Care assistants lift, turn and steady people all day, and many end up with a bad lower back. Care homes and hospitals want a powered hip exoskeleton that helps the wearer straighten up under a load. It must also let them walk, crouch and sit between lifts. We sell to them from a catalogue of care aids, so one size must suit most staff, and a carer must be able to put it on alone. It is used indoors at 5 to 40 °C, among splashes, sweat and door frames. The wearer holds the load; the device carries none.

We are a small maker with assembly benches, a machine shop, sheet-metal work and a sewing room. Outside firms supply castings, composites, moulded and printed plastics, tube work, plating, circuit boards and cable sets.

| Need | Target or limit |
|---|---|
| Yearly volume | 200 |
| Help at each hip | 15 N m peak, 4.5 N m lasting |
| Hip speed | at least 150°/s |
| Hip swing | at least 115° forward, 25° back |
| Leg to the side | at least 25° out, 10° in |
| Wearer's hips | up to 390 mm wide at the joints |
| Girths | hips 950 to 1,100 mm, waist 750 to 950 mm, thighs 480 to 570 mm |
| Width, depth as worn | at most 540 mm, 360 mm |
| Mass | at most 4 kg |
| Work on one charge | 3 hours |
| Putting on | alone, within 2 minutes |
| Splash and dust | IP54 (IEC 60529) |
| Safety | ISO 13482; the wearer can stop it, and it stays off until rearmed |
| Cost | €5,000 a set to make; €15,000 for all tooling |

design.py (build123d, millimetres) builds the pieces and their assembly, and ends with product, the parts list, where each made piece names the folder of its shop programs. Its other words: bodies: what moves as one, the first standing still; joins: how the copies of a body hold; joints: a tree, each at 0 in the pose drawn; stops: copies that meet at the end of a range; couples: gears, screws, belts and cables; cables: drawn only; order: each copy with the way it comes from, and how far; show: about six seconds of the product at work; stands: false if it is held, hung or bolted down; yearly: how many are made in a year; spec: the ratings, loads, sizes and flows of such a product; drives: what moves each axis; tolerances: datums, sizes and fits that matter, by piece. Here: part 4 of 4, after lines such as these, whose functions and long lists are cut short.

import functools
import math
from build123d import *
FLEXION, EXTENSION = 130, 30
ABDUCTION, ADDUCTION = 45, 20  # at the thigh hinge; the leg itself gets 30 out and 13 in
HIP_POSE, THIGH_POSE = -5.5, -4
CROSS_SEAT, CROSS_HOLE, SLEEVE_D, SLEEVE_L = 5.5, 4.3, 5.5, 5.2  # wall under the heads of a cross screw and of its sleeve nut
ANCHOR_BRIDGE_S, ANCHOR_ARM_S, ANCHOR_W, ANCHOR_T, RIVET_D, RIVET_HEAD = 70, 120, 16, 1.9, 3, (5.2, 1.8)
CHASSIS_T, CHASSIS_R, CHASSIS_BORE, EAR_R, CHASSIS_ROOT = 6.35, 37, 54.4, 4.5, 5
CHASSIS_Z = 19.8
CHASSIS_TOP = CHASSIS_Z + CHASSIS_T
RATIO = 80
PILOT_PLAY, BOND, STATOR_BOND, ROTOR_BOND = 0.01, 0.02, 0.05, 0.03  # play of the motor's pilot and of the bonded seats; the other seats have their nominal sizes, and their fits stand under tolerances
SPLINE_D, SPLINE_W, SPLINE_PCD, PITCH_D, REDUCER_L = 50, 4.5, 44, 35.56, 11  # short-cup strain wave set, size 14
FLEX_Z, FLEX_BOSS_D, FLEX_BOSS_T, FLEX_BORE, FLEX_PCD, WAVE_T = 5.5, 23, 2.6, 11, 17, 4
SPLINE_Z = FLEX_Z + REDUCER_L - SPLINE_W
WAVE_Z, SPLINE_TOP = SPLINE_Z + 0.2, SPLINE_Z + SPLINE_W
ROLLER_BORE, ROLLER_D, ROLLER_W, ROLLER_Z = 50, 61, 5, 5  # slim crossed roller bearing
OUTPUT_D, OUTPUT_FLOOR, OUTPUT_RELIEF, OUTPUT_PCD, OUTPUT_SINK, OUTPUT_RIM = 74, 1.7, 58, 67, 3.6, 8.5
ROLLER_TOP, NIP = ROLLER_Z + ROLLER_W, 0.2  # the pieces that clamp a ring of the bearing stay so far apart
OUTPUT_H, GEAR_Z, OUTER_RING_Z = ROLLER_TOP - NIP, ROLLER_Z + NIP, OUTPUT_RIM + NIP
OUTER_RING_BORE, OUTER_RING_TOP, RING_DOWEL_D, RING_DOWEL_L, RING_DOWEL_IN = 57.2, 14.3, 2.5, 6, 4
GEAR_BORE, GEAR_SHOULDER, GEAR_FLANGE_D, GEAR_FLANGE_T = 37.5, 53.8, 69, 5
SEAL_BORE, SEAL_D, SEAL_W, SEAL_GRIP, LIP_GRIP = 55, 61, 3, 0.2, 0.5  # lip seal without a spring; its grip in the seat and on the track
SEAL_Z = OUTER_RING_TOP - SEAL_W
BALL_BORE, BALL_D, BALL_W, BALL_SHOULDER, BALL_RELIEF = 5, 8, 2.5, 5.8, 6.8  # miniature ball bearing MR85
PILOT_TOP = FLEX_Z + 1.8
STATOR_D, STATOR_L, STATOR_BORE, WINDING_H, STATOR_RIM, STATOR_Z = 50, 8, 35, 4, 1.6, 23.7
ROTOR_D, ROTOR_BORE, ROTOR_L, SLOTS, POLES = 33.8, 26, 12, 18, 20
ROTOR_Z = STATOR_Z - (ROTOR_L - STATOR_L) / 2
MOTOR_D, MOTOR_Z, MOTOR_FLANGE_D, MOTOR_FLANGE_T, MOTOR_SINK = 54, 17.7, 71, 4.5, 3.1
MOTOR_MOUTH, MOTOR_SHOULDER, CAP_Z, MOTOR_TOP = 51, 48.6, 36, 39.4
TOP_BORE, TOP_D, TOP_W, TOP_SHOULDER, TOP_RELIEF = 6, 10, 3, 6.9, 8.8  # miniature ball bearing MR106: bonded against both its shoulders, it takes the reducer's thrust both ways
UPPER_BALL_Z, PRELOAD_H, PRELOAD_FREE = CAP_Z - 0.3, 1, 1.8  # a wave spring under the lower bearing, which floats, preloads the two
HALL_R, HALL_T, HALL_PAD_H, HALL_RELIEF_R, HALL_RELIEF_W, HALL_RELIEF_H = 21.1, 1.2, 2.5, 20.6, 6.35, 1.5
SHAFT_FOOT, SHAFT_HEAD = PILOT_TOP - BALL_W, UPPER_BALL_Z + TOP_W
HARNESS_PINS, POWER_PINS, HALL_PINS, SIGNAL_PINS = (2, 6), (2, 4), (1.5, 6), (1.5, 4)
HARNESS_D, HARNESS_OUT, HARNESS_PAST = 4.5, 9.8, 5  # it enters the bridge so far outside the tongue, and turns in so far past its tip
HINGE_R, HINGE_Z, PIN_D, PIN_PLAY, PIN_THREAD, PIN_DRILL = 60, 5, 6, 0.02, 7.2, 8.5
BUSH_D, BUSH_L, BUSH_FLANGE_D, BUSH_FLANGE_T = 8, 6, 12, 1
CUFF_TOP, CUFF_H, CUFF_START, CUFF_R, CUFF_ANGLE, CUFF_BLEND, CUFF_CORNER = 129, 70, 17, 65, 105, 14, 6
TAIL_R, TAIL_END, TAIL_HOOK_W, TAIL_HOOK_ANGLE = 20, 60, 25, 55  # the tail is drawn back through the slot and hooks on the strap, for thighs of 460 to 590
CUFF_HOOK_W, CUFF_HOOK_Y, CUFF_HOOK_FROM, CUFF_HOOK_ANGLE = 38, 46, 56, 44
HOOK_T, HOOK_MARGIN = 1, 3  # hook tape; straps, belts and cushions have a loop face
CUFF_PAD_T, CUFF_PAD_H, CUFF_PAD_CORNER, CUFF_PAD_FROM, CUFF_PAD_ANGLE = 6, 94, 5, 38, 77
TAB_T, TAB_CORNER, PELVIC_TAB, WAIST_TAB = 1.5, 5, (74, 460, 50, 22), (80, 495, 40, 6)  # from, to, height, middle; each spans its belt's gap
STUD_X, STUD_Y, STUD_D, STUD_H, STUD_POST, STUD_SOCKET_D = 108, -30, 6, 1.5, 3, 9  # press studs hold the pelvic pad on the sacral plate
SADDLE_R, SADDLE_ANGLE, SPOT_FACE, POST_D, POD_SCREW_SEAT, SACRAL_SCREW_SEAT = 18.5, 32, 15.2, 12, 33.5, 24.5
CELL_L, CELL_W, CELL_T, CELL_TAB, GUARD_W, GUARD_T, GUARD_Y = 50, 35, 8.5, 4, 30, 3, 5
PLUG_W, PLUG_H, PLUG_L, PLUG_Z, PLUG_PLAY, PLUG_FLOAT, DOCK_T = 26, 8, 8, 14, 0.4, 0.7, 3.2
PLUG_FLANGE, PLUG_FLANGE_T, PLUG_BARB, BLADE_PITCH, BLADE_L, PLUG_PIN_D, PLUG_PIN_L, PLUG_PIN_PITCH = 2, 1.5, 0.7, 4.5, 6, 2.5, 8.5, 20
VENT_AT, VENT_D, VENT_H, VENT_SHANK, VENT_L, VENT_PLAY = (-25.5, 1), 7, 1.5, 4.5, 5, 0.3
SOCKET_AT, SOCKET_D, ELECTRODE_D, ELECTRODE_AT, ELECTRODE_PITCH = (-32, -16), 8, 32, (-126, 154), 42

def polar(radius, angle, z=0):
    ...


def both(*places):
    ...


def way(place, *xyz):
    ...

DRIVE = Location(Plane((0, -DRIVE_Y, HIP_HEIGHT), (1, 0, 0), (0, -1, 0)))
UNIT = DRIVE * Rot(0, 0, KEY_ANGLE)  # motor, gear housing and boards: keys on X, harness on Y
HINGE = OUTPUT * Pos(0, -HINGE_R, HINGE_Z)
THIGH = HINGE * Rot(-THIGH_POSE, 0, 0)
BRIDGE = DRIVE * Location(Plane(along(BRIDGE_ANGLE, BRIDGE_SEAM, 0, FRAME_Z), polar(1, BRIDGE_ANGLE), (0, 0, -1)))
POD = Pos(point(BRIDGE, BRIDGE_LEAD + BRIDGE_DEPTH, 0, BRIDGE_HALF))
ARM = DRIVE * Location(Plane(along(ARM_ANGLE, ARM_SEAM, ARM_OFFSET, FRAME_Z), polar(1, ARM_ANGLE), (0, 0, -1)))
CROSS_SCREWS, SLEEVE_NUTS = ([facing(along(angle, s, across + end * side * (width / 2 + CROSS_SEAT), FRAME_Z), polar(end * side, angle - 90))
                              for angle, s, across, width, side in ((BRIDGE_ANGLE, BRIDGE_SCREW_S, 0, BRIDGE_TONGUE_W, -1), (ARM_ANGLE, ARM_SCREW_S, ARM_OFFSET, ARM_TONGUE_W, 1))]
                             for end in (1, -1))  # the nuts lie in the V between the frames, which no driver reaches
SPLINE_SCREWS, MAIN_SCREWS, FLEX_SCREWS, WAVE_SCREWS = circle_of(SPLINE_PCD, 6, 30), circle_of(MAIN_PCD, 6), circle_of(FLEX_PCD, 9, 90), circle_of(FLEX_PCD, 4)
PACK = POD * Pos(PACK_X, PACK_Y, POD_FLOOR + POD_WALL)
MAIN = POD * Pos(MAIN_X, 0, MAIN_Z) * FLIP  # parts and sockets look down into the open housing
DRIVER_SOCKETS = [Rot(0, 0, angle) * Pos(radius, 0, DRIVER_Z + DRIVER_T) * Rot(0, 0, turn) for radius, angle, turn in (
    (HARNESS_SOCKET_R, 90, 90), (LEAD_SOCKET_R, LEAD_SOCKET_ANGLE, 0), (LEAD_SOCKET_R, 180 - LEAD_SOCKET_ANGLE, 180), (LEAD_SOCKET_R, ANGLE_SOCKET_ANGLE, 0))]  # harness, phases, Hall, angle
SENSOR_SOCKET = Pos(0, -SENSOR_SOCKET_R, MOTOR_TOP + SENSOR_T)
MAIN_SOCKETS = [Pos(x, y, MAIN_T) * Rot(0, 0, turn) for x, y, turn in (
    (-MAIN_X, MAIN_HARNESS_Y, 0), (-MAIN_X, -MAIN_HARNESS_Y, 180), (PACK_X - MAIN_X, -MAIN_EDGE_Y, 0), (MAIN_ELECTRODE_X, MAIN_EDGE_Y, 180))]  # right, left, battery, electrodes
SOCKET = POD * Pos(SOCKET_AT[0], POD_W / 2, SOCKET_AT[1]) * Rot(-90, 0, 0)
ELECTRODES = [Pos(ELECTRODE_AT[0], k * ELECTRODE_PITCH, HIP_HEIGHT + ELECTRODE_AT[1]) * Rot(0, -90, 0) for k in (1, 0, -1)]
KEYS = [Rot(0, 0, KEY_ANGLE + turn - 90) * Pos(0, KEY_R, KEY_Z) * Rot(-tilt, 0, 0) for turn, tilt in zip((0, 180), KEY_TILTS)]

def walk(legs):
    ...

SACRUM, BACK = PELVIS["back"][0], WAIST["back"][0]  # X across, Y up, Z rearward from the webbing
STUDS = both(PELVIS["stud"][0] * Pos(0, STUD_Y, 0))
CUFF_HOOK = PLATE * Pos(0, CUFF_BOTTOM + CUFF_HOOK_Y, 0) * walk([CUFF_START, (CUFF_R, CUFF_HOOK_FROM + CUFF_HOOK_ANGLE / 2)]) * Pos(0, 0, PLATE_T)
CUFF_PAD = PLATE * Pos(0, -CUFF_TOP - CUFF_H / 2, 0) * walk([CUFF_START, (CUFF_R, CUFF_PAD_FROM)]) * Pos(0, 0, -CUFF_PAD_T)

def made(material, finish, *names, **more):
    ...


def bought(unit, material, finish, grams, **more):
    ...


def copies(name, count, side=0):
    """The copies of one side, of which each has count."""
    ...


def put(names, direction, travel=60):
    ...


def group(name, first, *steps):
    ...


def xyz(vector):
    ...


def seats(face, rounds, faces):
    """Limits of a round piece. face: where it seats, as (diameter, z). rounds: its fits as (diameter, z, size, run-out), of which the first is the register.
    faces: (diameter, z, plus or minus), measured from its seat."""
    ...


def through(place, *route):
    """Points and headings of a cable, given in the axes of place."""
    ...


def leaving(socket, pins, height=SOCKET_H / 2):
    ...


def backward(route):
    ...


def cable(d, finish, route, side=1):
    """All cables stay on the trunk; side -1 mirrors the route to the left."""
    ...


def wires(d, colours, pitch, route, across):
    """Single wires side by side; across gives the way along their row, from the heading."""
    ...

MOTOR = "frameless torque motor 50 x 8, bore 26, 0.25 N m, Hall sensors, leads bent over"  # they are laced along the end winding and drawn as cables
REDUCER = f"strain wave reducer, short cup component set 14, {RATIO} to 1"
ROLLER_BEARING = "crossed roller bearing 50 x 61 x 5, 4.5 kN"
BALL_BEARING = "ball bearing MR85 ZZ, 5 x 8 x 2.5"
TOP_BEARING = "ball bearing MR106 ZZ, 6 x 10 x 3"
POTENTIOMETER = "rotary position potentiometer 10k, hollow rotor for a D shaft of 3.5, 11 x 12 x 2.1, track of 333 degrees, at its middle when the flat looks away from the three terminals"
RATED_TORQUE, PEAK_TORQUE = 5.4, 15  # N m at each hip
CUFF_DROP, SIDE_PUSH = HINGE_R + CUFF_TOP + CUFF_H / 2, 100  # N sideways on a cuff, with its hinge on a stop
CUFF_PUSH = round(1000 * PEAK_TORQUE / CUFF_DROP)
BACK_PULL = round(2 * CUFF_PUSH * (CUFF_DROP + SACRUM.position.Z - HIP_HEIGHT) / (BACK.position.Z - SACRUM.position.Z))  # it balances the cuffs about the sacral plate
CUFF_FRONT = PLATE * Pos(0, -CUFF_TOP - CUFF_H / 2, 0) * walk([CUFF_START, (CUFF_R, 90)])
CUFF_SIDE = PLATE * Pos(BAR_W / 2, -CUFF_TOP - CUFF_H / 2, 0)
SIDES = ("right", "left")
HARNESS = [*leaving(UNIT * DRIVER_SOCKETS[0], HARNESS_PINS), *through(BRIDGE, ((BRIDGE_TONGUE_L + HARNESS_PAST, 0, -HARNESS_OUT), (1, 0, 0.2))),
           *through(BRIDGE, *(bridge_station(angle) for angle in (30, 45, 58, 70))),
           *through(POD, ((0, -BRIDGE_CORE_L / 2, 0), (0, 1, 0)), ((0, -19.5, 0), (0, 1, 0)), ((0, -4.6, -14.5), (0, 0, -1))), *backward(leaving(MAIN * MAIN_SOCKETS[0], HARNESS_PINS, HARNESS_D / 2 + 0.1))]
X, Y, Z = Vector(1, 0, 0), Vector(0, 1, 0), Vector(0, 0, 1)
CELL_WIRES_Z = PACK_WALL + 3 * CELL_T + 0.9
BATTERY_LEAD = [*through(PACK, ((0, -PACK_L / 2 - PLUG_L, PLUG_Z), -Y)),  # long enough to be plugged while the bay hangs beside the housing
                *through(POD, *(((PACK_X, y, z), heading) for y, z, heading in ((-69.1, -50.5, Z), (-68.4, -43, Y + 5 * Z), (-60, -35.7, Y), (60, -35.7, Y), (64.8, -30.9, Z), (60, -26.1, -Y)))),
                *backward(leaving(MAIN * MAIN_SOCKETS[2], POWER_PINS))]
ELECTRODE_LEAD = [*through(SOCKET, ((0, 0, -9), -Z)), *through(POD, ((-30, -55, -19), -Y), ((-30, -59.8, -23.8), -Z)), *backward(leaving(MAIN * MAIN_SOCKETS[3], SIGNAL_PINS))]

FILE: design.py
def one_side(k):
    """Bodies, joints, joins, cables and steps of one hip: 0 right, 1 left."""
    side, Side = SIDES[k], SIDES[k].title()
    drive, unit, hinge, thigh, cuff_pad, cuff_hook = (both(place)[k] for place in (DRIVE, UNIT, HINGE, THIGH, CUFF_PAD, CUFF_HOOK))
    one, some = lambda name: f"{name}-{k + 1}", lambda name, count: copies(name, count, k)
    out, pin, link_out = way(drive, 0, 0, 1), way(hinge, 1, 0, 0), way(thigh, 0, 0, 1)
    outward = lambda place: way(both(DRIVE * place)[k], 0, 0, 1)
    cover, inner_cover, plate, strap, bridge, arm = (f"{Side} {name}-1" for name in ("outer cover", "inner cover", "thigh plate", "thigh strap", "bridge half", "trunk arm"))
    lower_inner, lower_outer, upper_inner, upper_outer = (one(f"{bearing} bearing {ring} ring") for bearing in ("Rotor", "Top") for ring in ("inner", "outer"))
    bushes, buffers, pads, blocks, nuts = (some(name, 2) for name in ("Hinge bush", "Hinge buffer", "Stop pad", "Stop block", "Sleeve nut"))
    keys, switches = (["Key-1", "Key-2"], ["Stop key-1", "Key-3"])[k], [one("Key switch"), one("Break switch")]
    places = [unit * socket for socket in (*DRIVER_SOCKETS, SENSOR_SOCKET)]
    sockets, plugs = ([*(one(f"{lead} {part}") for lead in ("Harness", "Power", "Hall lead", "Signal")), f"Signal {part}-{k + 3}"] for part in ("socket", "plug"))
    plugging = [put(plug, way(place, 0, -1, 0), 5.5) for plug, place in zip(plugs, places)]
    into_motor = lambda x, end: through(unit, ((x * 34.2, 4.6, 35.2), (-x * 0.66, -0.72, 0.3)), ((x * 28, 2, 36.8), (-x, 0, 0.08)), ((x * (HALL_R + 0.6), 2, end), (-x, 0, 0)))
    return {
        "bodies": {
            f"{side} rotor": [one("Rotor shaft"), one("Motor rotor"), one("Wave generator"), lower_inner, upper_inner, *some("Rotor screw", 4)],
            f"{side} output": [*map(one, ("Output housing", "Outer clamp ring", "Ring dowel", "Output seal", "Output bearing outer ring", "Flexspline", "Rotor wave washer", "Sensor rod", "Potentiometer rotor", "Hinge pin")),
                               lower_outer, *some("Output screw", 8), *some("Flexspline screw", len(FLEX_SCREWS)), *some("Pin screw", 2), *buffers],
            f"{side} thigh": [one("Hinge shoe"), plate, strap, one("Strap hook tape"), one("Cuff hook tape"), one("Cuff pad"), *bushes, *some("Plate screw", 2)]},
        "joints": [
            {"name": f"{side} hip", "type": "hinge", "on": "trunk", "moves": f"{side} output", "at": xyz(drive.position), "axis": [0, -1, 0], "range": [-EXTENSION - HIP_POSE, FLEXION - HIP_POSE]},
            {"name": f"{side} motor", "type": "hinge", "on": "trunk", "moves": f"{side} rotor", "at": xyz(drive.position), "axis": [0, -1, 0]},
            {"name": f"{side} thigh hinge", "type": "hinge", "on": f"{side} output", "moves": f"{side} thigh", "at": xyz(hinge.position), "axis": xyz(-pin),
             "range": [-ADDUCTION - THIGH_POSE, ABDUCTION - THIGH_POSE], "holds_by": "load"}],  # nothing holds it: it follows the wearer's leg
        # The hip's range is the controller's; the dog meets its stop pads a little past each end.
        "stops": [{"joint": f"{side} thigh hinge", "at": end - THIGH_POSE, "between": [one("Hinge shoe"), buffer]} for end, buffer in zip((-ADDUCTION, ABDUCTION), buffers)],
        "couples": [{"follows": f"{side} motor", "drive": f"{side} hip", "ratio": -RATIO, "between": [one("Wave generator"), one("Flexspline")], "unit": True}],
        "drives": [{"joint": f"{side} hip", "by": [one("Motor stator"), one("Motor rotor")], "rated": RATED_TORQUE, "peak": PEAK_TORQUE, "speed": 180, "brake": False}],
        "joins": [[one("Motor stator"), one("Motor housing"), "glue"], [one("Motor rotor"), one("Rotor shaft"), "glue"], [one("Sensor rod"), one("Output housing"), "glue"],
                  [upper_inner, one("Rotor shaft"), "glue"], [upper_outer, one("Motor housing"), "glue"], [one("Output seal"), one("Outer clamp ring"), "press"],
                  [one("Chassis dowel"), one("Drive chassis"), "press"], [one("Ring dowel"), one("Output housing"), "press"],
                  *([bush, one("Hinge shoe"), "press"] for bush in bushes),  # the bushes are sold oversize, and drawn as fitted
                  [one("Face disc"), cover, "glue"], *([key, cover, "glue"] for key in keys), [one("Output wiper"), inner_cover, "glue"],
                  *([insert, cover, "press"] for insert in some("Cover insert", 3)), *([insert, inner_cover, "press"] for insert in some("Shield insert", 2)),  # knurled and heat-set
                  *([nut, frame, "press"] for nut, frame in zip(nuts, (bridge, arm))),  # knurled and heat-set
                  *([part, one("Driver board"), "solder"] for part in (*switches, one("Driver thermistor"))), [one("Potentiometer body"), one("Sensor board"), "solder"],
                  *([socket, one("Driver board"), "solder"] for socket in sockets[:4]), [sockets[4], one("Sensor board"), "solder"],
                  *([plug, socket, "press"] for plug, socket in zip(plugs, sockets)),  # they latch
                  [bridge, "Bridge core-1", "glue"], [arm, "Arch core-1", "glue"],  # the adhesive fills the seam between the bridge's halves
                  [one("Bridge gasket"), bridge, "glue"], [one("Arm gasket"), arm, "glue"], *([buffer, one("Output housing"), "glue"] for buffer in buffers),
                  [one("Stud cap"), one("Stud socket"), "press"], [one("Stud socket"), "Pelvic pad-1", "glue"],  # the stud snaps shut
                  *([pad, block, "press"] for pad, block in zip(pads, blocks)),
                  [one("Cuff pad"), plate, "glue"], [one("Cuff hook tape"), plate, "glue"], [one("Strap hook tape"), strap, "sew"],
                  [one("Anchor hook tape"), one("Belt anchor"), "glue"], [one("Hip cushion"), "Pelvic belt-1", "glue"],
                  [strap, plate, "tie"]],  # looped round the bar beside the slot
        "cables": [cable(HARNESS_D, "grey plastic", HARNESS, 1 - 2 * k),
                   *wires(1.4, ("red", "black", "white"), 2, leaving(places[1], POWER_PINS) + into_motor(1, STATOR_Z + STATOR_L + WINDING_H + 0.75), lambda heading: heading.cross(out).normalized()),
                   cable(1.6, "grey plastic", leaving(places[2], HALL_PINS) + into_motor(-1, STATOR_Z + STATOR_L + WINDING_H + 2)),
                   cable(1.6, "grey plastic", leaving(places[4], SIGNAL_PINS) + through(unit, ((0.6, -26, 40), (0.2, -1, -0.3)), ((7.5, -34.8, 35.4), (1, -0.35, -0.45))) + backward(leaving(places[3], SIGNAL_PINS)))],
        "drive steps": [
            group(f"{side} output housing", one("Output housing"), put(buffers, pin, 25), put(one("Ring dowel"), out), put(one("Rotor wave washer"), out), put([lower_outer, lower_inner], out)),
            group(f"{side} clamp ring", one("Outer clamp ring"), put(one("Output seal"), out)),
            group(f"{side} rotor", one("Rotor shaft"), put(one("Motor rotor"), out), put(one("Grease shield"), -out), put(one("Wave generator"), -out), put(some("Rotor screw", 4), out)),
            group(f"{side} stator", one("Motor housing"), put([upper_outer, upper_inner], -out), put([one("Motor stator"), one("Motor windings"), one("Motor Hall board")], -out)),
            group(f"{side} driver", one("Driver board"), put([*switches, one("Driver thermistor"), *sockets[:4]], out)),
            group(f"{side} sensor", one("Sensor board"), put([one("Potentiometer body"), one("Potentiometer rotor")], out), put(sockets[4], out)),
            group(f"{side} inner cover", inner_cover, put(some("Shield insert", 2), -out), put(one("Output wiper"), out)),
            *(group(f"{side} stop {n + 1}", block, put(pad, out)) for n, (pad, block) in enumerate(zip(pads, blocks))),
            group(f"{side} chassis", one("Drive chassis"), put(one("Chassis dowel"), out), put(f"@{side} stop 1", -out), put(f"@{side} stop 2", -out), put(some("Stop screw", 4), out)),
            group(f"{side} cover", cover, put(some("Cover insert", 3), -out), *(put(name, -outward(key), 12) for name, key in zip(keys, KEYS)), put(one("Face disc"), out)),
            group(f"{side} shield", one("Hip shield"), put(one("Slide ring"), out)),
            group(f"{side} drive", one("Gear housing"), put(f"@{side} clamp ring", -out),
                  put([one("Output bearing inner ring"), one("Output bearing outer ring")], -out), put(one("Inner clamp ring"), -out), put(some("Clamp ring screw", 6), -out),
                  put(one("Circular spline"), out), put(f"@{side} chassis", out), put(f"@{side} inner cover", -out),
                  put(f"@{side} output housing", -out), put(some("Output screw", 8), -out), put(one("Flexspline"), out), put(some("Flexspline screw", len(FLEX_SCREWS)), out),
                  put(f"@{side} rotor", out), put(some("Spline screw", 6), out), put(f"@{side} stator", out), put(some("Motor screw", 6), out), put(one("Sensor rod"), out),
                  put(one("Thermal pad"), out), put(f"@{side} driver", out), put(some("Driver board screw", 3), out), put(f"@{side} sensor", out), put(some("Sensor board screw", 3), out), *plugging[::-1],
                  put(f"@{side} cover", out), put(some("Cover screw", 3), -out), put(f"@{side} shield", -out), put(some("Shield screw", 2), -out)),
            put(nuts[0], outward(SLEEVE_NUTS[0]), 10), put(one("Bridge gasket"), way(BRIDGE, -1, 0, 0), 10),
            put(f"@{side} drive", way(BRIDGE, -1, 0, 0)), put(one("Bridge cross screw"), outward(CROSS_SCREWS[0]), 50)],
        "arm end": [put(nuts[1], outward(SLEEVE_NUTS[1]), 10), put(one("Arm gasket"), way(ARM, -1, 0, 0), 10)],
        "arm screw": [put(one("Arm cross screw"), outward(CROSS_SCREWS[1]), 40)],
        "link steps": [
            group(f"{side} anchor", one("Belt anchor"), put(one("Anchor hook tape"), -out), put(one("Anchor rivet"), out)), put(f"@{side} anchor", -out), put(some("Anchor screw", 2), -out), put(one("Hip cushion"), -out),
            group(f"{side} link", one("Hinge shoe"), put(bushes[0], pin, 7), put(bushes[1], -pin, 7), put(plate, -link_out), put(some("Plate screw", 2), -link_out),
                  put(one("Cuff pad"), way(cuff_pad * walk([(CUFF_R, CUFF_PAD_ANGLE / 2 * (1 - 2 * k))]), 0, 0, -1), 30), put(one("Cuff hook tape"), way(cuff_hook, 0, 0, 1), 30),
                  {"put": [strap], "in_place": "threaded"}, put(one("Strap hook tape"), way(thigh, 0, 1, 0), 45)),
            put(f"@{side} link", way(thigh, 0, -1, 0), 30), put(one("Hinge pin"), pin), *(put(screw, pin * end, 12) for screw, end in zip(some("Pin screw", 2), (1, -1)))],
    }


hips = [one_side(0), one_side(1)]
of_both = lambda key: hips[0][key] + hips[1][key]
cell_names = copies("Battery cell", 6)
main_sockets, main_plugs = ([f"Harness {part}-3", f"Harness {part}-4", f"Power {part}-3", f"Signal {part}-5"] for part in ("socket", "plug"))
clips = [through(place, ((0, 6, 4.5), (0, -1, 0)), ((0, -6, 4.5), (0, -1, 0))) for place in ELECTRODES]

product = {
    "name": "Powered lumbar support hip exoskeleton",
    "yearly": 200,
    "pieces": {
        **made("PA12", "white paint", *(f"{side} {name}" for name in ("outer cover", "inner cover", "bridge half", "trunk arm") for side in ("Right", "Left"))),
        **made("PA12", "#26272a paint", "Rear housing", "Battery bay", "Battery case", "Battery lid", "Sacral bracket", "Yoke"),
        **made("PA12", "white paint", "Hip shield"),
        **made("ABS", "#1d1d20 plastic", "Sacral plate", "Back support"),
        **made("acetal (POM)", "white plastic", "Slide ring"),
        **made("acrylic", "#2a2b2c plastic", "Face disc"),
        **made("rubber NBR", "#a9abab rubber", "Key"),
        **made("rubber NBR", "#c0281e rubber", "Stop key"),
        **made("silicone", "#7fa6c9 rubber", "Thermal pad"),
        **made("rubber NBR", "black rubber", "Output wiper"),
        **made("rubber NBR", "black rubber", "Stop pad", "Hinge buffer"),  # 90 Shore A
        **made("aluminium 6061-T6", "aluminium", "Stop block", "Motor housing", "Grease shield", "Bridge core", "Arch core"),
        **made("aluminium 7075-T6", "aluminium", "Drive chassis", "Rotor shaft", "Inner clamp ring"),
        **made("aluminium 7075-T6", "#5d5a52 anodised", "Gear housing"),
        **made("aluminium 7075-T6", "#222325 anodised", "Output housing", "Outer clamp ring", "Hinge shoe"),
        **made("aluminium 7075-T6", "#38393a anodised", "Right thigh plate", "Left thigh plate"),
        **made("aluminium 6061-T6", "#38393a anodised", "Belt anchor"),
        **made("stainless steel 304", "stainless steel", "Sensor rod"),
        **made("stainless steel 420", "ground steel", "Hinge pin"),
        **made("foam", "#151517 foam", "Cuff pad", "Hip cushion", "Pelvic pad", "Abdominal pad", "Saddle gasket", "Bridge gasket", "Arm gasket"),
        **made("fabric", "#1b1b1e fabric", "Right thigh strap", "Left thigh strap", "Pelvic belt", "Abdominal belt"),
        **made("leather", "#3c4955 leather", "Pelvic tab", "Abdominal tab"),
        **made("FR4", "green", "Main board", "Driver board", "Sensor board"),
        "Motor stator": bought(MOTOR, "laminated silicon steel", "steel", 39.6),
        "Motor windings": bought(MOTOR, "copper, potted", "copper", 43),
        "Motor Hall board": bought(MOTOR, "glass-epoxy board", "green", 1.9),
        "Motor rotor": bought(MOTOR, "steel ring with neodymium magnets", "nickel", 32.5),
        "Circular spline": bought(REDUCER, "cast iron", "grey steel", 30),
        "Flexspline": bought(REDUCER, "alloy steel", "bright steel", 10),
        "Wave generator": bought(REDUCER, "bearing steel", "bright steel", 21, threads=[{"male": False, "d": 3, "pitch": 0.5, "from": [p.X, p.Y, WAVE_T], "to": [p.X, p.Y, 0]} for p in WAVE_SCREWS]),
        "Output bearing outer ring": bought(ROLLER_BEARING, "bearing steel", "ground steel", 17),
        "Output bearing inner ring": bought(ROLLER_BEARING, "bearing steel", "ground steel", 15),
        "Rotor bearing outer ring": bought(BALL_BEARING, "bearing steel", "ground steel", 0.2),
        "Rotor bearing inner ring": bought(BALL_BEARING, "bearing steel", "ground steel", 0.2),
        "Top bearing outer ring": bought(TOP_BEARING, "bearing steel", "ground steel", 0.4),
        "Top bearing inner ring": bought(TOP_BEARING, "bearing steel", "ground steel", 0.35),
        "Rotor wave washer": bought(f"three-turn wave spring for a bearing of {BALL_D}, free height {PRELOAD_FREE}, 8 N", "spring steel", "blackened steel", 0.03),  # drawn as a ring of its fitted height
        "Potentiometer body": bought(POTENTIOMETER, "pbt", "black plastic", 0.3),
        "Potentiometer rotor": bought(POTENTIOMETER, "pbt", "white plastic", 0.05),
        "Key switch": bought("tactile switch 6 x 6 x 4.3, surface mount, 3.5 N", "pa6", "black plastic", 0.28),
        "Break switch": bought("tactile switch 6 x 6 x 4.3, surface mount, normally closed, 3.5 N", "pa6", "black plastic", 0.28),
        "Driver thermistor": bought("thermistor 10k, 1.6 x 0.8 x 0.8, surface mount, to 150 degrees", "ceramic", "black plastic", 0.01),
        **{f"{name} {part}": bought(f"latching wire-to-board {part}, keyed, {poles} poles, pitch {pitch}, {amps} A", "pa6, plated copper", finish, 0.04 * pitch * poles)
           for name, (pitch, poles), amps in (("Harness", HARNESS_PINS, 5), ("Power", POWER_PINS, 5.5), ("Hall lead", HALL_PINS, 2), ("Signal", SIGNAL_PINS, 2))
           for part, finish in (("socket", "black plastic"), ("plug", "white plastic"))},
        "Output seal": bought(f"rotary lip seal {SEAL_BORE} x {SEAL_D} x {SEAL_W}, without spring, nbr", "rubber NBR", "black rubber", 1.6),
        "Hinge bush": bought(f"flanged plain bush {PIN_D} x {BUSH_D} x {BUSH_L}, flange {BUSH_FLANGE_D}, plastic", "filled pa6 with solid lubricant", "dark grey plastic", 0.28),
        "Sleeve nut": bought("knurled sleeve nut M4 with button head, heat-set", "stainless steel", "stainless steel", 0.8, threads=[{"male": False, "d": 4, "pitch": 0.7, "from": [0, 0, 1.5], "to": [0, 0, -SLEEVE_L]}]),
        **{f"{name} hook tape": bought(f"hook tape {width} wide, {backing}, cut to length", "fabric", "#1b1b1e fabric", grams) for name, width, backing, grams in (
            ("Pelvic", PELVIC_TAB[2] - 2, "sew-on", 7), ("Abdominal", WAIST_TAB[2] - 2, "sew-on", 6), ("Strap", TAIL_HOOK_W, "sew-on", 0.45), ("Cuff", CUFF_HOOK_W, "self-adhesive", 0.8), ("Anchor", ANCHOR_W, "self-adhesive", 0.5))},
        "Battery cell": bought("high-rate lithium polymer pouch cell 853550, 3.7 V, 1.5 Ah, 10 C", "foil pouch, lithium polymer", "silver foil", 31),
        "Battery protection board": bought("protection and balancing board for six lithium cells, 12 A lasting, trips at 15 A, with thermistor", "glass-epoxy board", "green", 7),
        "Battery plug": bought("battery blade plug, 4 poles, 10 A a pole, keyed, floating snap-in mount with guide pins", "pbt, plated copper", "black plastic", 3),
        "Battery socket": bought("battery blade socket, 4 poles, 10 A a pole, keyed", "pbt, plated copper", "black plastic", 3),
        "Electrode socket": bought("push-pull panel socket, 4 poles, keyed, M8 x 1", "brass", "nickel", 4, threads=[{"male": True, "d": SOCKET_D, "pitch": 1, "from": [0, 0, 0], "to": [0, 0, -9]}]),
        "Vent plug": bought(f"vent plug {VENT_SHANK} with membrane", "pa6", "light grey plastic", 0.1),
        "Stud cap": bought(f"press stud {STUD_D}, cap", "stainless steel", "stainless steel", 0.5),
        "Stud socket": bought(f"press stud {STUD_D}, socket with an adhesive base", "stainless steel", "stainless steel", 0.4),
        "Socket nut": {"bought": "ISO4035 M8x1"},
        "Electrode plug": bought("push-pull cable plug, 4 poles, keyed", "pbt", "grey plastic", 4),
        "Electrode": bought("gel electrode 32 mm with snap clip on its lead", "foam, gel", "white plastic", 2),
        **{name: {"bought": size, "finish": "stainless steel"} for size, names in {
            "ISO7380 M2.5x4": ["Sensor board screw"], "ISO7380 M2.5x5": ["Driver board screw"], "ISO10642 M2.5x8": ["Clamp ring screw"],
            "ISO7380 M3x6": ["Main board screw", "Shield screw"], "ISO7380 M3x12": ["Spline screw"], "ISO7380 M3x16": ["Cover screw", "Bay screw"], "ISO7380 M4x6": ["Pin screw"],
            "ISO7380 M4x8": ["Plate screw", "Arch screw"], "DIN137 M4": ["Arch wave washer"], "ISO7380 M4x12": ["Stop screw"], "ISO7380 M4x16": ["Sacral screw", "Belt screw"],
            "ISO7380 M4x25": ["Anchor screw", "Housing screw"], "ISO7380 M4x35": ["Arm cross screw"], "ISO7380 M4x45": ["Bridge cross screw"],
            "ISO2338 2.5x6": ["Ring dowel"], "ISO2338 3x12": ["Chassis dowel"]}.items() for name in names},
        "Anchor rivet": {"bought": f"RIVET {RIVET_D}x{ANCHOR_T + HOOK_T:g}", "finish": "aluminium"},
        "Belt washer": bought("large washer 4.3 x 12 x 1, ISO 7093", "stainless steel", "stainless steel", 0.8),
        "Output screw": {"bought": "ISO4762 M2.5x10"},
        "Flexspline screw": {"bought": "ISO4762 M3x8"},
        "Motor screw": {"bought": "ISO4762 M3x12"},
        "Rotor screw": {"bought": "ISO4762 M3x16"},
        "Cover insert": {"bought": "INSERT M3x4"},
        "Shield insert": {"bought": "INSERT M3x4"},
        "Housing insert": {"bought": "INSERT M3x4"},
        "Belt insert": {"bought": "INSERT M4x6"},
    },
    "bodies": {"trunk": ["Bridge core-1"], **hips[0]["bodies"], **hips[1]["bodies"]},
    "joints": of_both("joints"),
    "stops": of_both("stops"),
    "couples": of_both("couples"),
    "drives": of_both("drives"),
    "joins": [
        *of_both("joins"),
        ["Yoke-1", "Arch core-1", "glue"], ["Vent plug-1", "Rear housing-1", "glue"],
        *([insert, "Rear housing-1", "press"] for insert in copies("Housing insert", 8)),  # knurled and heat-set
        *([insert, support, "press"] for k, support in enumerate(("Sacral bracket-1", "Yoke-1")) for insert in copies("Belt insert", 2, k)),  # knurled and heat-set
        *([f"{belt} pad-1", f"{belt} belt-1", "glue"] for belt in ("Pelvic", "Abdominal")),
        *([f"{belt} hook tape-1", f"{belt} {layer}-1", "sew"] for belt in ("Pelvic", "Abdominal") for layer in ("tab", "belt")),  # to the belt's left end only; on the right end the hooks close it
        ["Saddle gasket-1", "Rear housing-1", "glue"], ["Battery lid-1", "Battery case-1", "glue"], ["Battery socket-1", "Battery case-1", "glue"], ["Battery plug-1", "Battery bay-1", "snap"],
        ["Battery case-1", "Battery bay-1", "snap"],  # the pack slides out for charging once its latch is pressed
        *([cell, "Battery protection board-1", "solder"] for cell in cell_names),
        *([cell, cell_names[k - 1] if k % 3 else "Battery case-1", "glue"] for k, cell in enumerate(cell_names)),  # double-sided tape
        ["Electrode plug-1", "Electrode socket-1", "press"],  # its push-pull sleeve latches
        *([socket, "Main board-1", "solder"] for socket in main_sockets),
        *([plug, socket, "press"] for plug, socket in zip(main_plugs, main_sockets)),  # they latch
    ],
    # Rails:
    #   pack    22.2 V, 15 A            six cells, protection board with thermistor that trips at 15 A, blade contacts, two wires a pole, 10 A fuse on the main board
    #   drives  22.2 V, 4.7 A each      from the pack through the main board's high-side switch, a 5 A fuse each and each harness
    #   logic   3.3 V, 0.1 A            a step-down converter on each driver board, and one on the main board behind a switch that the power key closes
    # Both hips at peak torque and full speed take 169 W: 7.6 A from a half-used pack, 9.4 A from an empty one at 18 V.
    # The controller adds the currents that the bridges report and keeps the sum under 9.5 A; under 19.8 V it sounds the buzzer and fades the assist out before the pack cuts off.
    # Each harness has six cores: drive rail, return, two of CAN, two keys. Right keys: more and less assist. Left keys: stop and power.
    # The stop key breaks a closed loop. That, a broken core or a hung controller clears a latch, which keeps the drive rail off until the power key is pressed again.
    # Each driver board feeds its motor (three wires, 4.8 A at peak, limited to 5.5 A in the bridge), and reads the Hall board (six cores) and the hip potentiometer (four cores with the lamp's).
    # It also reads a thermistor beside the bridge: from 105 degrees the controller eases the torque down, to the lasting torque at 115.
    # The main board carries the tilt sensor and a buzzer, and amplifies the three electrodes through their shielded lead. There is no brake and no fan.
    # The left lamp tells whether the drives are armed, the right one blinks the assist level, and the buzzer warns of a low pack.
    "cables": [
        *of_both("cables"),
        *wires(1.5, ("red", "red", "black", "black"), 2, BATTERY_LEAD, lambda heading: X),
        *wires(1.5, ("red", "red", "black", "black"), BLADE_PITCH, through(PACK, ((0, GUARD_Y, CELL_WIRES_Z), -Y), ((0, -49.5, CELL_WIRES_Z), -Y), ((0, -55.8, 20), -Z), ((0, -55.8, PLUG_Z + PLUG_H / 2), -Z)), lambda heading: X),
        cable(1.5, "grey plastic", ELECTRODE_LEAD),
        cable(2.5, "grey plastic", through(SOCKET, ((0, 0, 22), Z)) + through(POD, ((-29, 114, 6), (0.25, 0, 1)), ((2, 100, 54), (0.65, -0.55, 0.55))) + clips[0][:1]),
        *(cable(2.5, "grey plastic", [first[1], second[0]]) for first, second in zip(clips, clips[1:])),
    ],
    # Each plug comes with its cable. The harnesses are laid through the core and the bridge's halves before these are bonded.
    # Each is drawn 80 out of the bridge and plugged into its drive; the closed drive then slides home on its gasket, and the slack lies in the bridge.
    "order": [
        {"put": ["Bridge core-1"]},
        put("Right bridge half-1", -Y, 80), put("Left bridge half-1", Y, 80), put("Sacral bracket-1", X), put(copies("Sacral screw", 2), X),
        *of_both("drive steps"),
        group("arch", "Yoke-1", put(copies("Belt insert", 2, 1), way(BACK, 0, 0, -1)), put("Arch core-1", Y, 120), put("Right trunk arm-1", -Y), put("Left trunk arm-1", Y),
              put(copies("Arch wave washer", 4), way(BACK, 0, 0, 1)), put(copies("Arch screw", 4), way(BACK, 0, 0, 1)), *of_both("arm end")),
        put("@arch", way(ARM, 1, 0, 0), 90), *of_both("arm screw"),
        put(copies("Belt insert", 2), way(SACRUM, 0, 0, -1)),
        group("rear housing", "Rear housing-1", put(copies("Housing insert", 8), -Z), put("Vent plug-1", -Y), put("Socket nut-1", -Z), put("Electrode socket-1", Y), put("Saddle gasket-1", X + Z)),
        put("@rear housing", -polar(1, SADDLE_ANGLE).rotate(Axis.X, 90)), put(copies("Housing screw", 2), -X),
        group("controller", "Main board-1", put(main_sockets, -Z)),
        put("@controller", -Z), put(copies("Main board screw", 4), -Z), *(put(plug, way(MAIN * place, 0, -1, 0), 5.5) for plug, place in zip(main_plugs, MAIN_SOCKETS)),
        group("bay", "Battery bay-1", put("Battery plug-1", Y, 150)),
        put("@bay", -Z), put(copies("Bay screw", 4), -Z),
        *of_both("link steps"),
        *(step for k, (belt, support, back) in enumerate((("Pelvic", "Sacral plate-1", SACRUM), ("Abdominal", "Back support-1", BACK))) for step in (
            put(support, way(back, 0, 0, -1), 150),
            group(f"{belt.lower()} belt", f"{belt} belt-1", put(f"{belt} pad-1", way(back, 0, 1, 0), 110), *(put(f"{belt} {layer}-1", way(back, 0, 1, 0), 70) for layer in ("hook tape", "tab")),
                  *([] if k else [put(copies("Stud socket", 2), way(back, 0, -1, 0), 30)])),
            put(f"@{belt.lower()} belt", way(back, 0, 0, -1), 300), put(copies("Belt washer", 2, k), way(back, 0, 0, -1)), put(copies("Belt screw", 2, k), way(back, 0, 0, -1)))),
        *(put(cap, way(stud, 0, 0, 1), 8) for cap, stud in zip(copies("Stud cap", 2), STUDS)),
        group("cells", "Battery protection board-1", *(put(cell, Z, 30) for cell in cell_names)),  # soldered in the open, with the socket's wires
        group("pack", "Battery case-1", put("@cells", X), put("Battery socket-1", X), put("Battery lid-1", X)),
        put("@pack", Y, 150),
        put("Electrode plug-1", Y), put(copies("Electrode", 3), X),
    ],
    "show": [
        {"move": {"right hip": 85, "left hip": 85, "right thigh hinge": 12, "left thigh hinge": 12}, "seconds": 1.5},
        {"move": {"right hip": 0, "left hip": 0, "right thigh hinge": 0, "left thigh hinge": 0}, "seconds": 1.5},
        {"move": {"right hip": 35, "left hip": -15}, "seconds": 0.8},
        {"move": {"right hip": -15, "left hip": 35}, "seconds": 1.2},
        {"move": {"right hip": 0, "left hip": 0}, "seconds": 0.8},
    ],
    # By root sum the flexspline runs within 0.02 of the circular spline, which then centres itself in its seat: its screws are drawn tight while the wave generator is turned.
    # The wave generator's depth in the mesh holds to 0.1, and each ring of the output bearing is nipped by 0.14 at least.
    "tolerances": {
        "Output housing": seats((ROLLER_D - 1.5, ROLLER_Z), [(ROLLER_D, ROLLER_Z + 2, "JS7", 0), (FLEX_BORE, FLEX_Z + 1, "h7", 0.02), (BALL_D, SHAFT_FOOT + 1, "H6", 0.02)],
                                [(OUTPUT_PCD, OUTPUT_RIM, 0.03), (FLEX_BOSS_D, FLEX_Z, 0.03), (BALL_RELIEF, SHAFT_FOOT - PRELOAD_H, 0.03)]),
        "Outer clamp ring": seats((OUTER_RING_BORE + 2, ROLLER_TOP), [(ROLLER_D, ROLLER_TOP - 0.5, "H7", 0), (SEAL_D, SEAL_Z + 1, "H8", 0.05)], [(OUTPUT_PCD, OUTER_RING_Z, 0.03)]),
        "Gear housing": seats((ROLLER_BORE + 2, ROLLER_TOP), [(ROLLER_BORE, ROLLER_Z + 2, "js6", 0), (SPLINE_D, SPLINE_Z + 2, "H6", 0.02), (MOTOR_D, MOTOR_Z + 1, "H6", 0.02), (SEAL_BORE, SEAL_Z + 1, "h8", 0.03)],
                              [(SPLINE_PCD, SPLINE_Z, 0.02), (GEAR_FLANGE_D - 2, CHASSIS_Z, 0.02), (GEAR_BORE + 2, GEAR_Z, 0.03)]),
        "Drive chassis": seats((GEAR_FLANGE_D - 2, -CHASSIS_T / 2), [], [(GEAR_FLANGE_D - 2, CHASSIS_T / 2, 0.02)]),
        "Motor housing": seats((MOTOR_D + 2, CHASSIS_TOP), [(MOTOR_D - PILOT_PLAY, MOTOR_Z + 1, "h6", 0), (TOP_D + BOND, CAP_Z + 1, "H6", 0.02), (STATOR_D + STATOR_BOND, STATOR_Z + 2, "H7", 0.03)],
                               [(TOP_D - 0.6, SHAFT_HEAD, 0.02)]),
        "Rotor shaft": seats((TOP_SHOULDER - 0.4, UPPER_BALL_Z), [(BALL_BORE, SHAFT_FOOT + 1, "h6", 0), (FLEX_BORE, WAVE_Z + 2, "h6", 0.02), (TOP_BORE - BOND, UPPER_BALL_Z + 1, "h6", 0.03), (ROTOR_BORE - ROTOR_BOND, ROTOR_Z + 2, "h7", 0.03)],
                             [(ROTOR_BORE, WAVE_Z + WAVE_T, 0.02), (BALL_SHOULDER - 0.4, PILOT_TOP, 0.03)]),
    },
    "stands": False,  # it is worn
    "spec": {"size": [292, 450, 522], "grams": 3750, "volts": 22.2, "watts": 10, "run_hours": 3,
             "loads": [*({"joint": f"{side} hip", "newton_metres": PEAK_TORQUE} for side in SIDES),
                       {"on": "Back support-1", "newtons": BACK_PULL, "way": [1, 0, 0]}, {"on": "Sacral plate-1", "newtons": BACK_PULL + 2 * CUFF_PUSH, "way": [-1, 0, 0]},
                       *({"on": f"{side.title()} thigh plate-1", "newtons": CUFF_PUSH, "way": [1, 0, 0], "at": xyz(place.position)} for side, place in zip(SIDES, both(CUFF_FRONT))),
                       *({"on": f"{side.title()} thigh plate-1", "newtons": SIDE_PUSH, "way": [0, 1, 0], "at": xyz(place.position)} for side, place in zip(SIDES, both(CUFF_SIDE)))]},
}
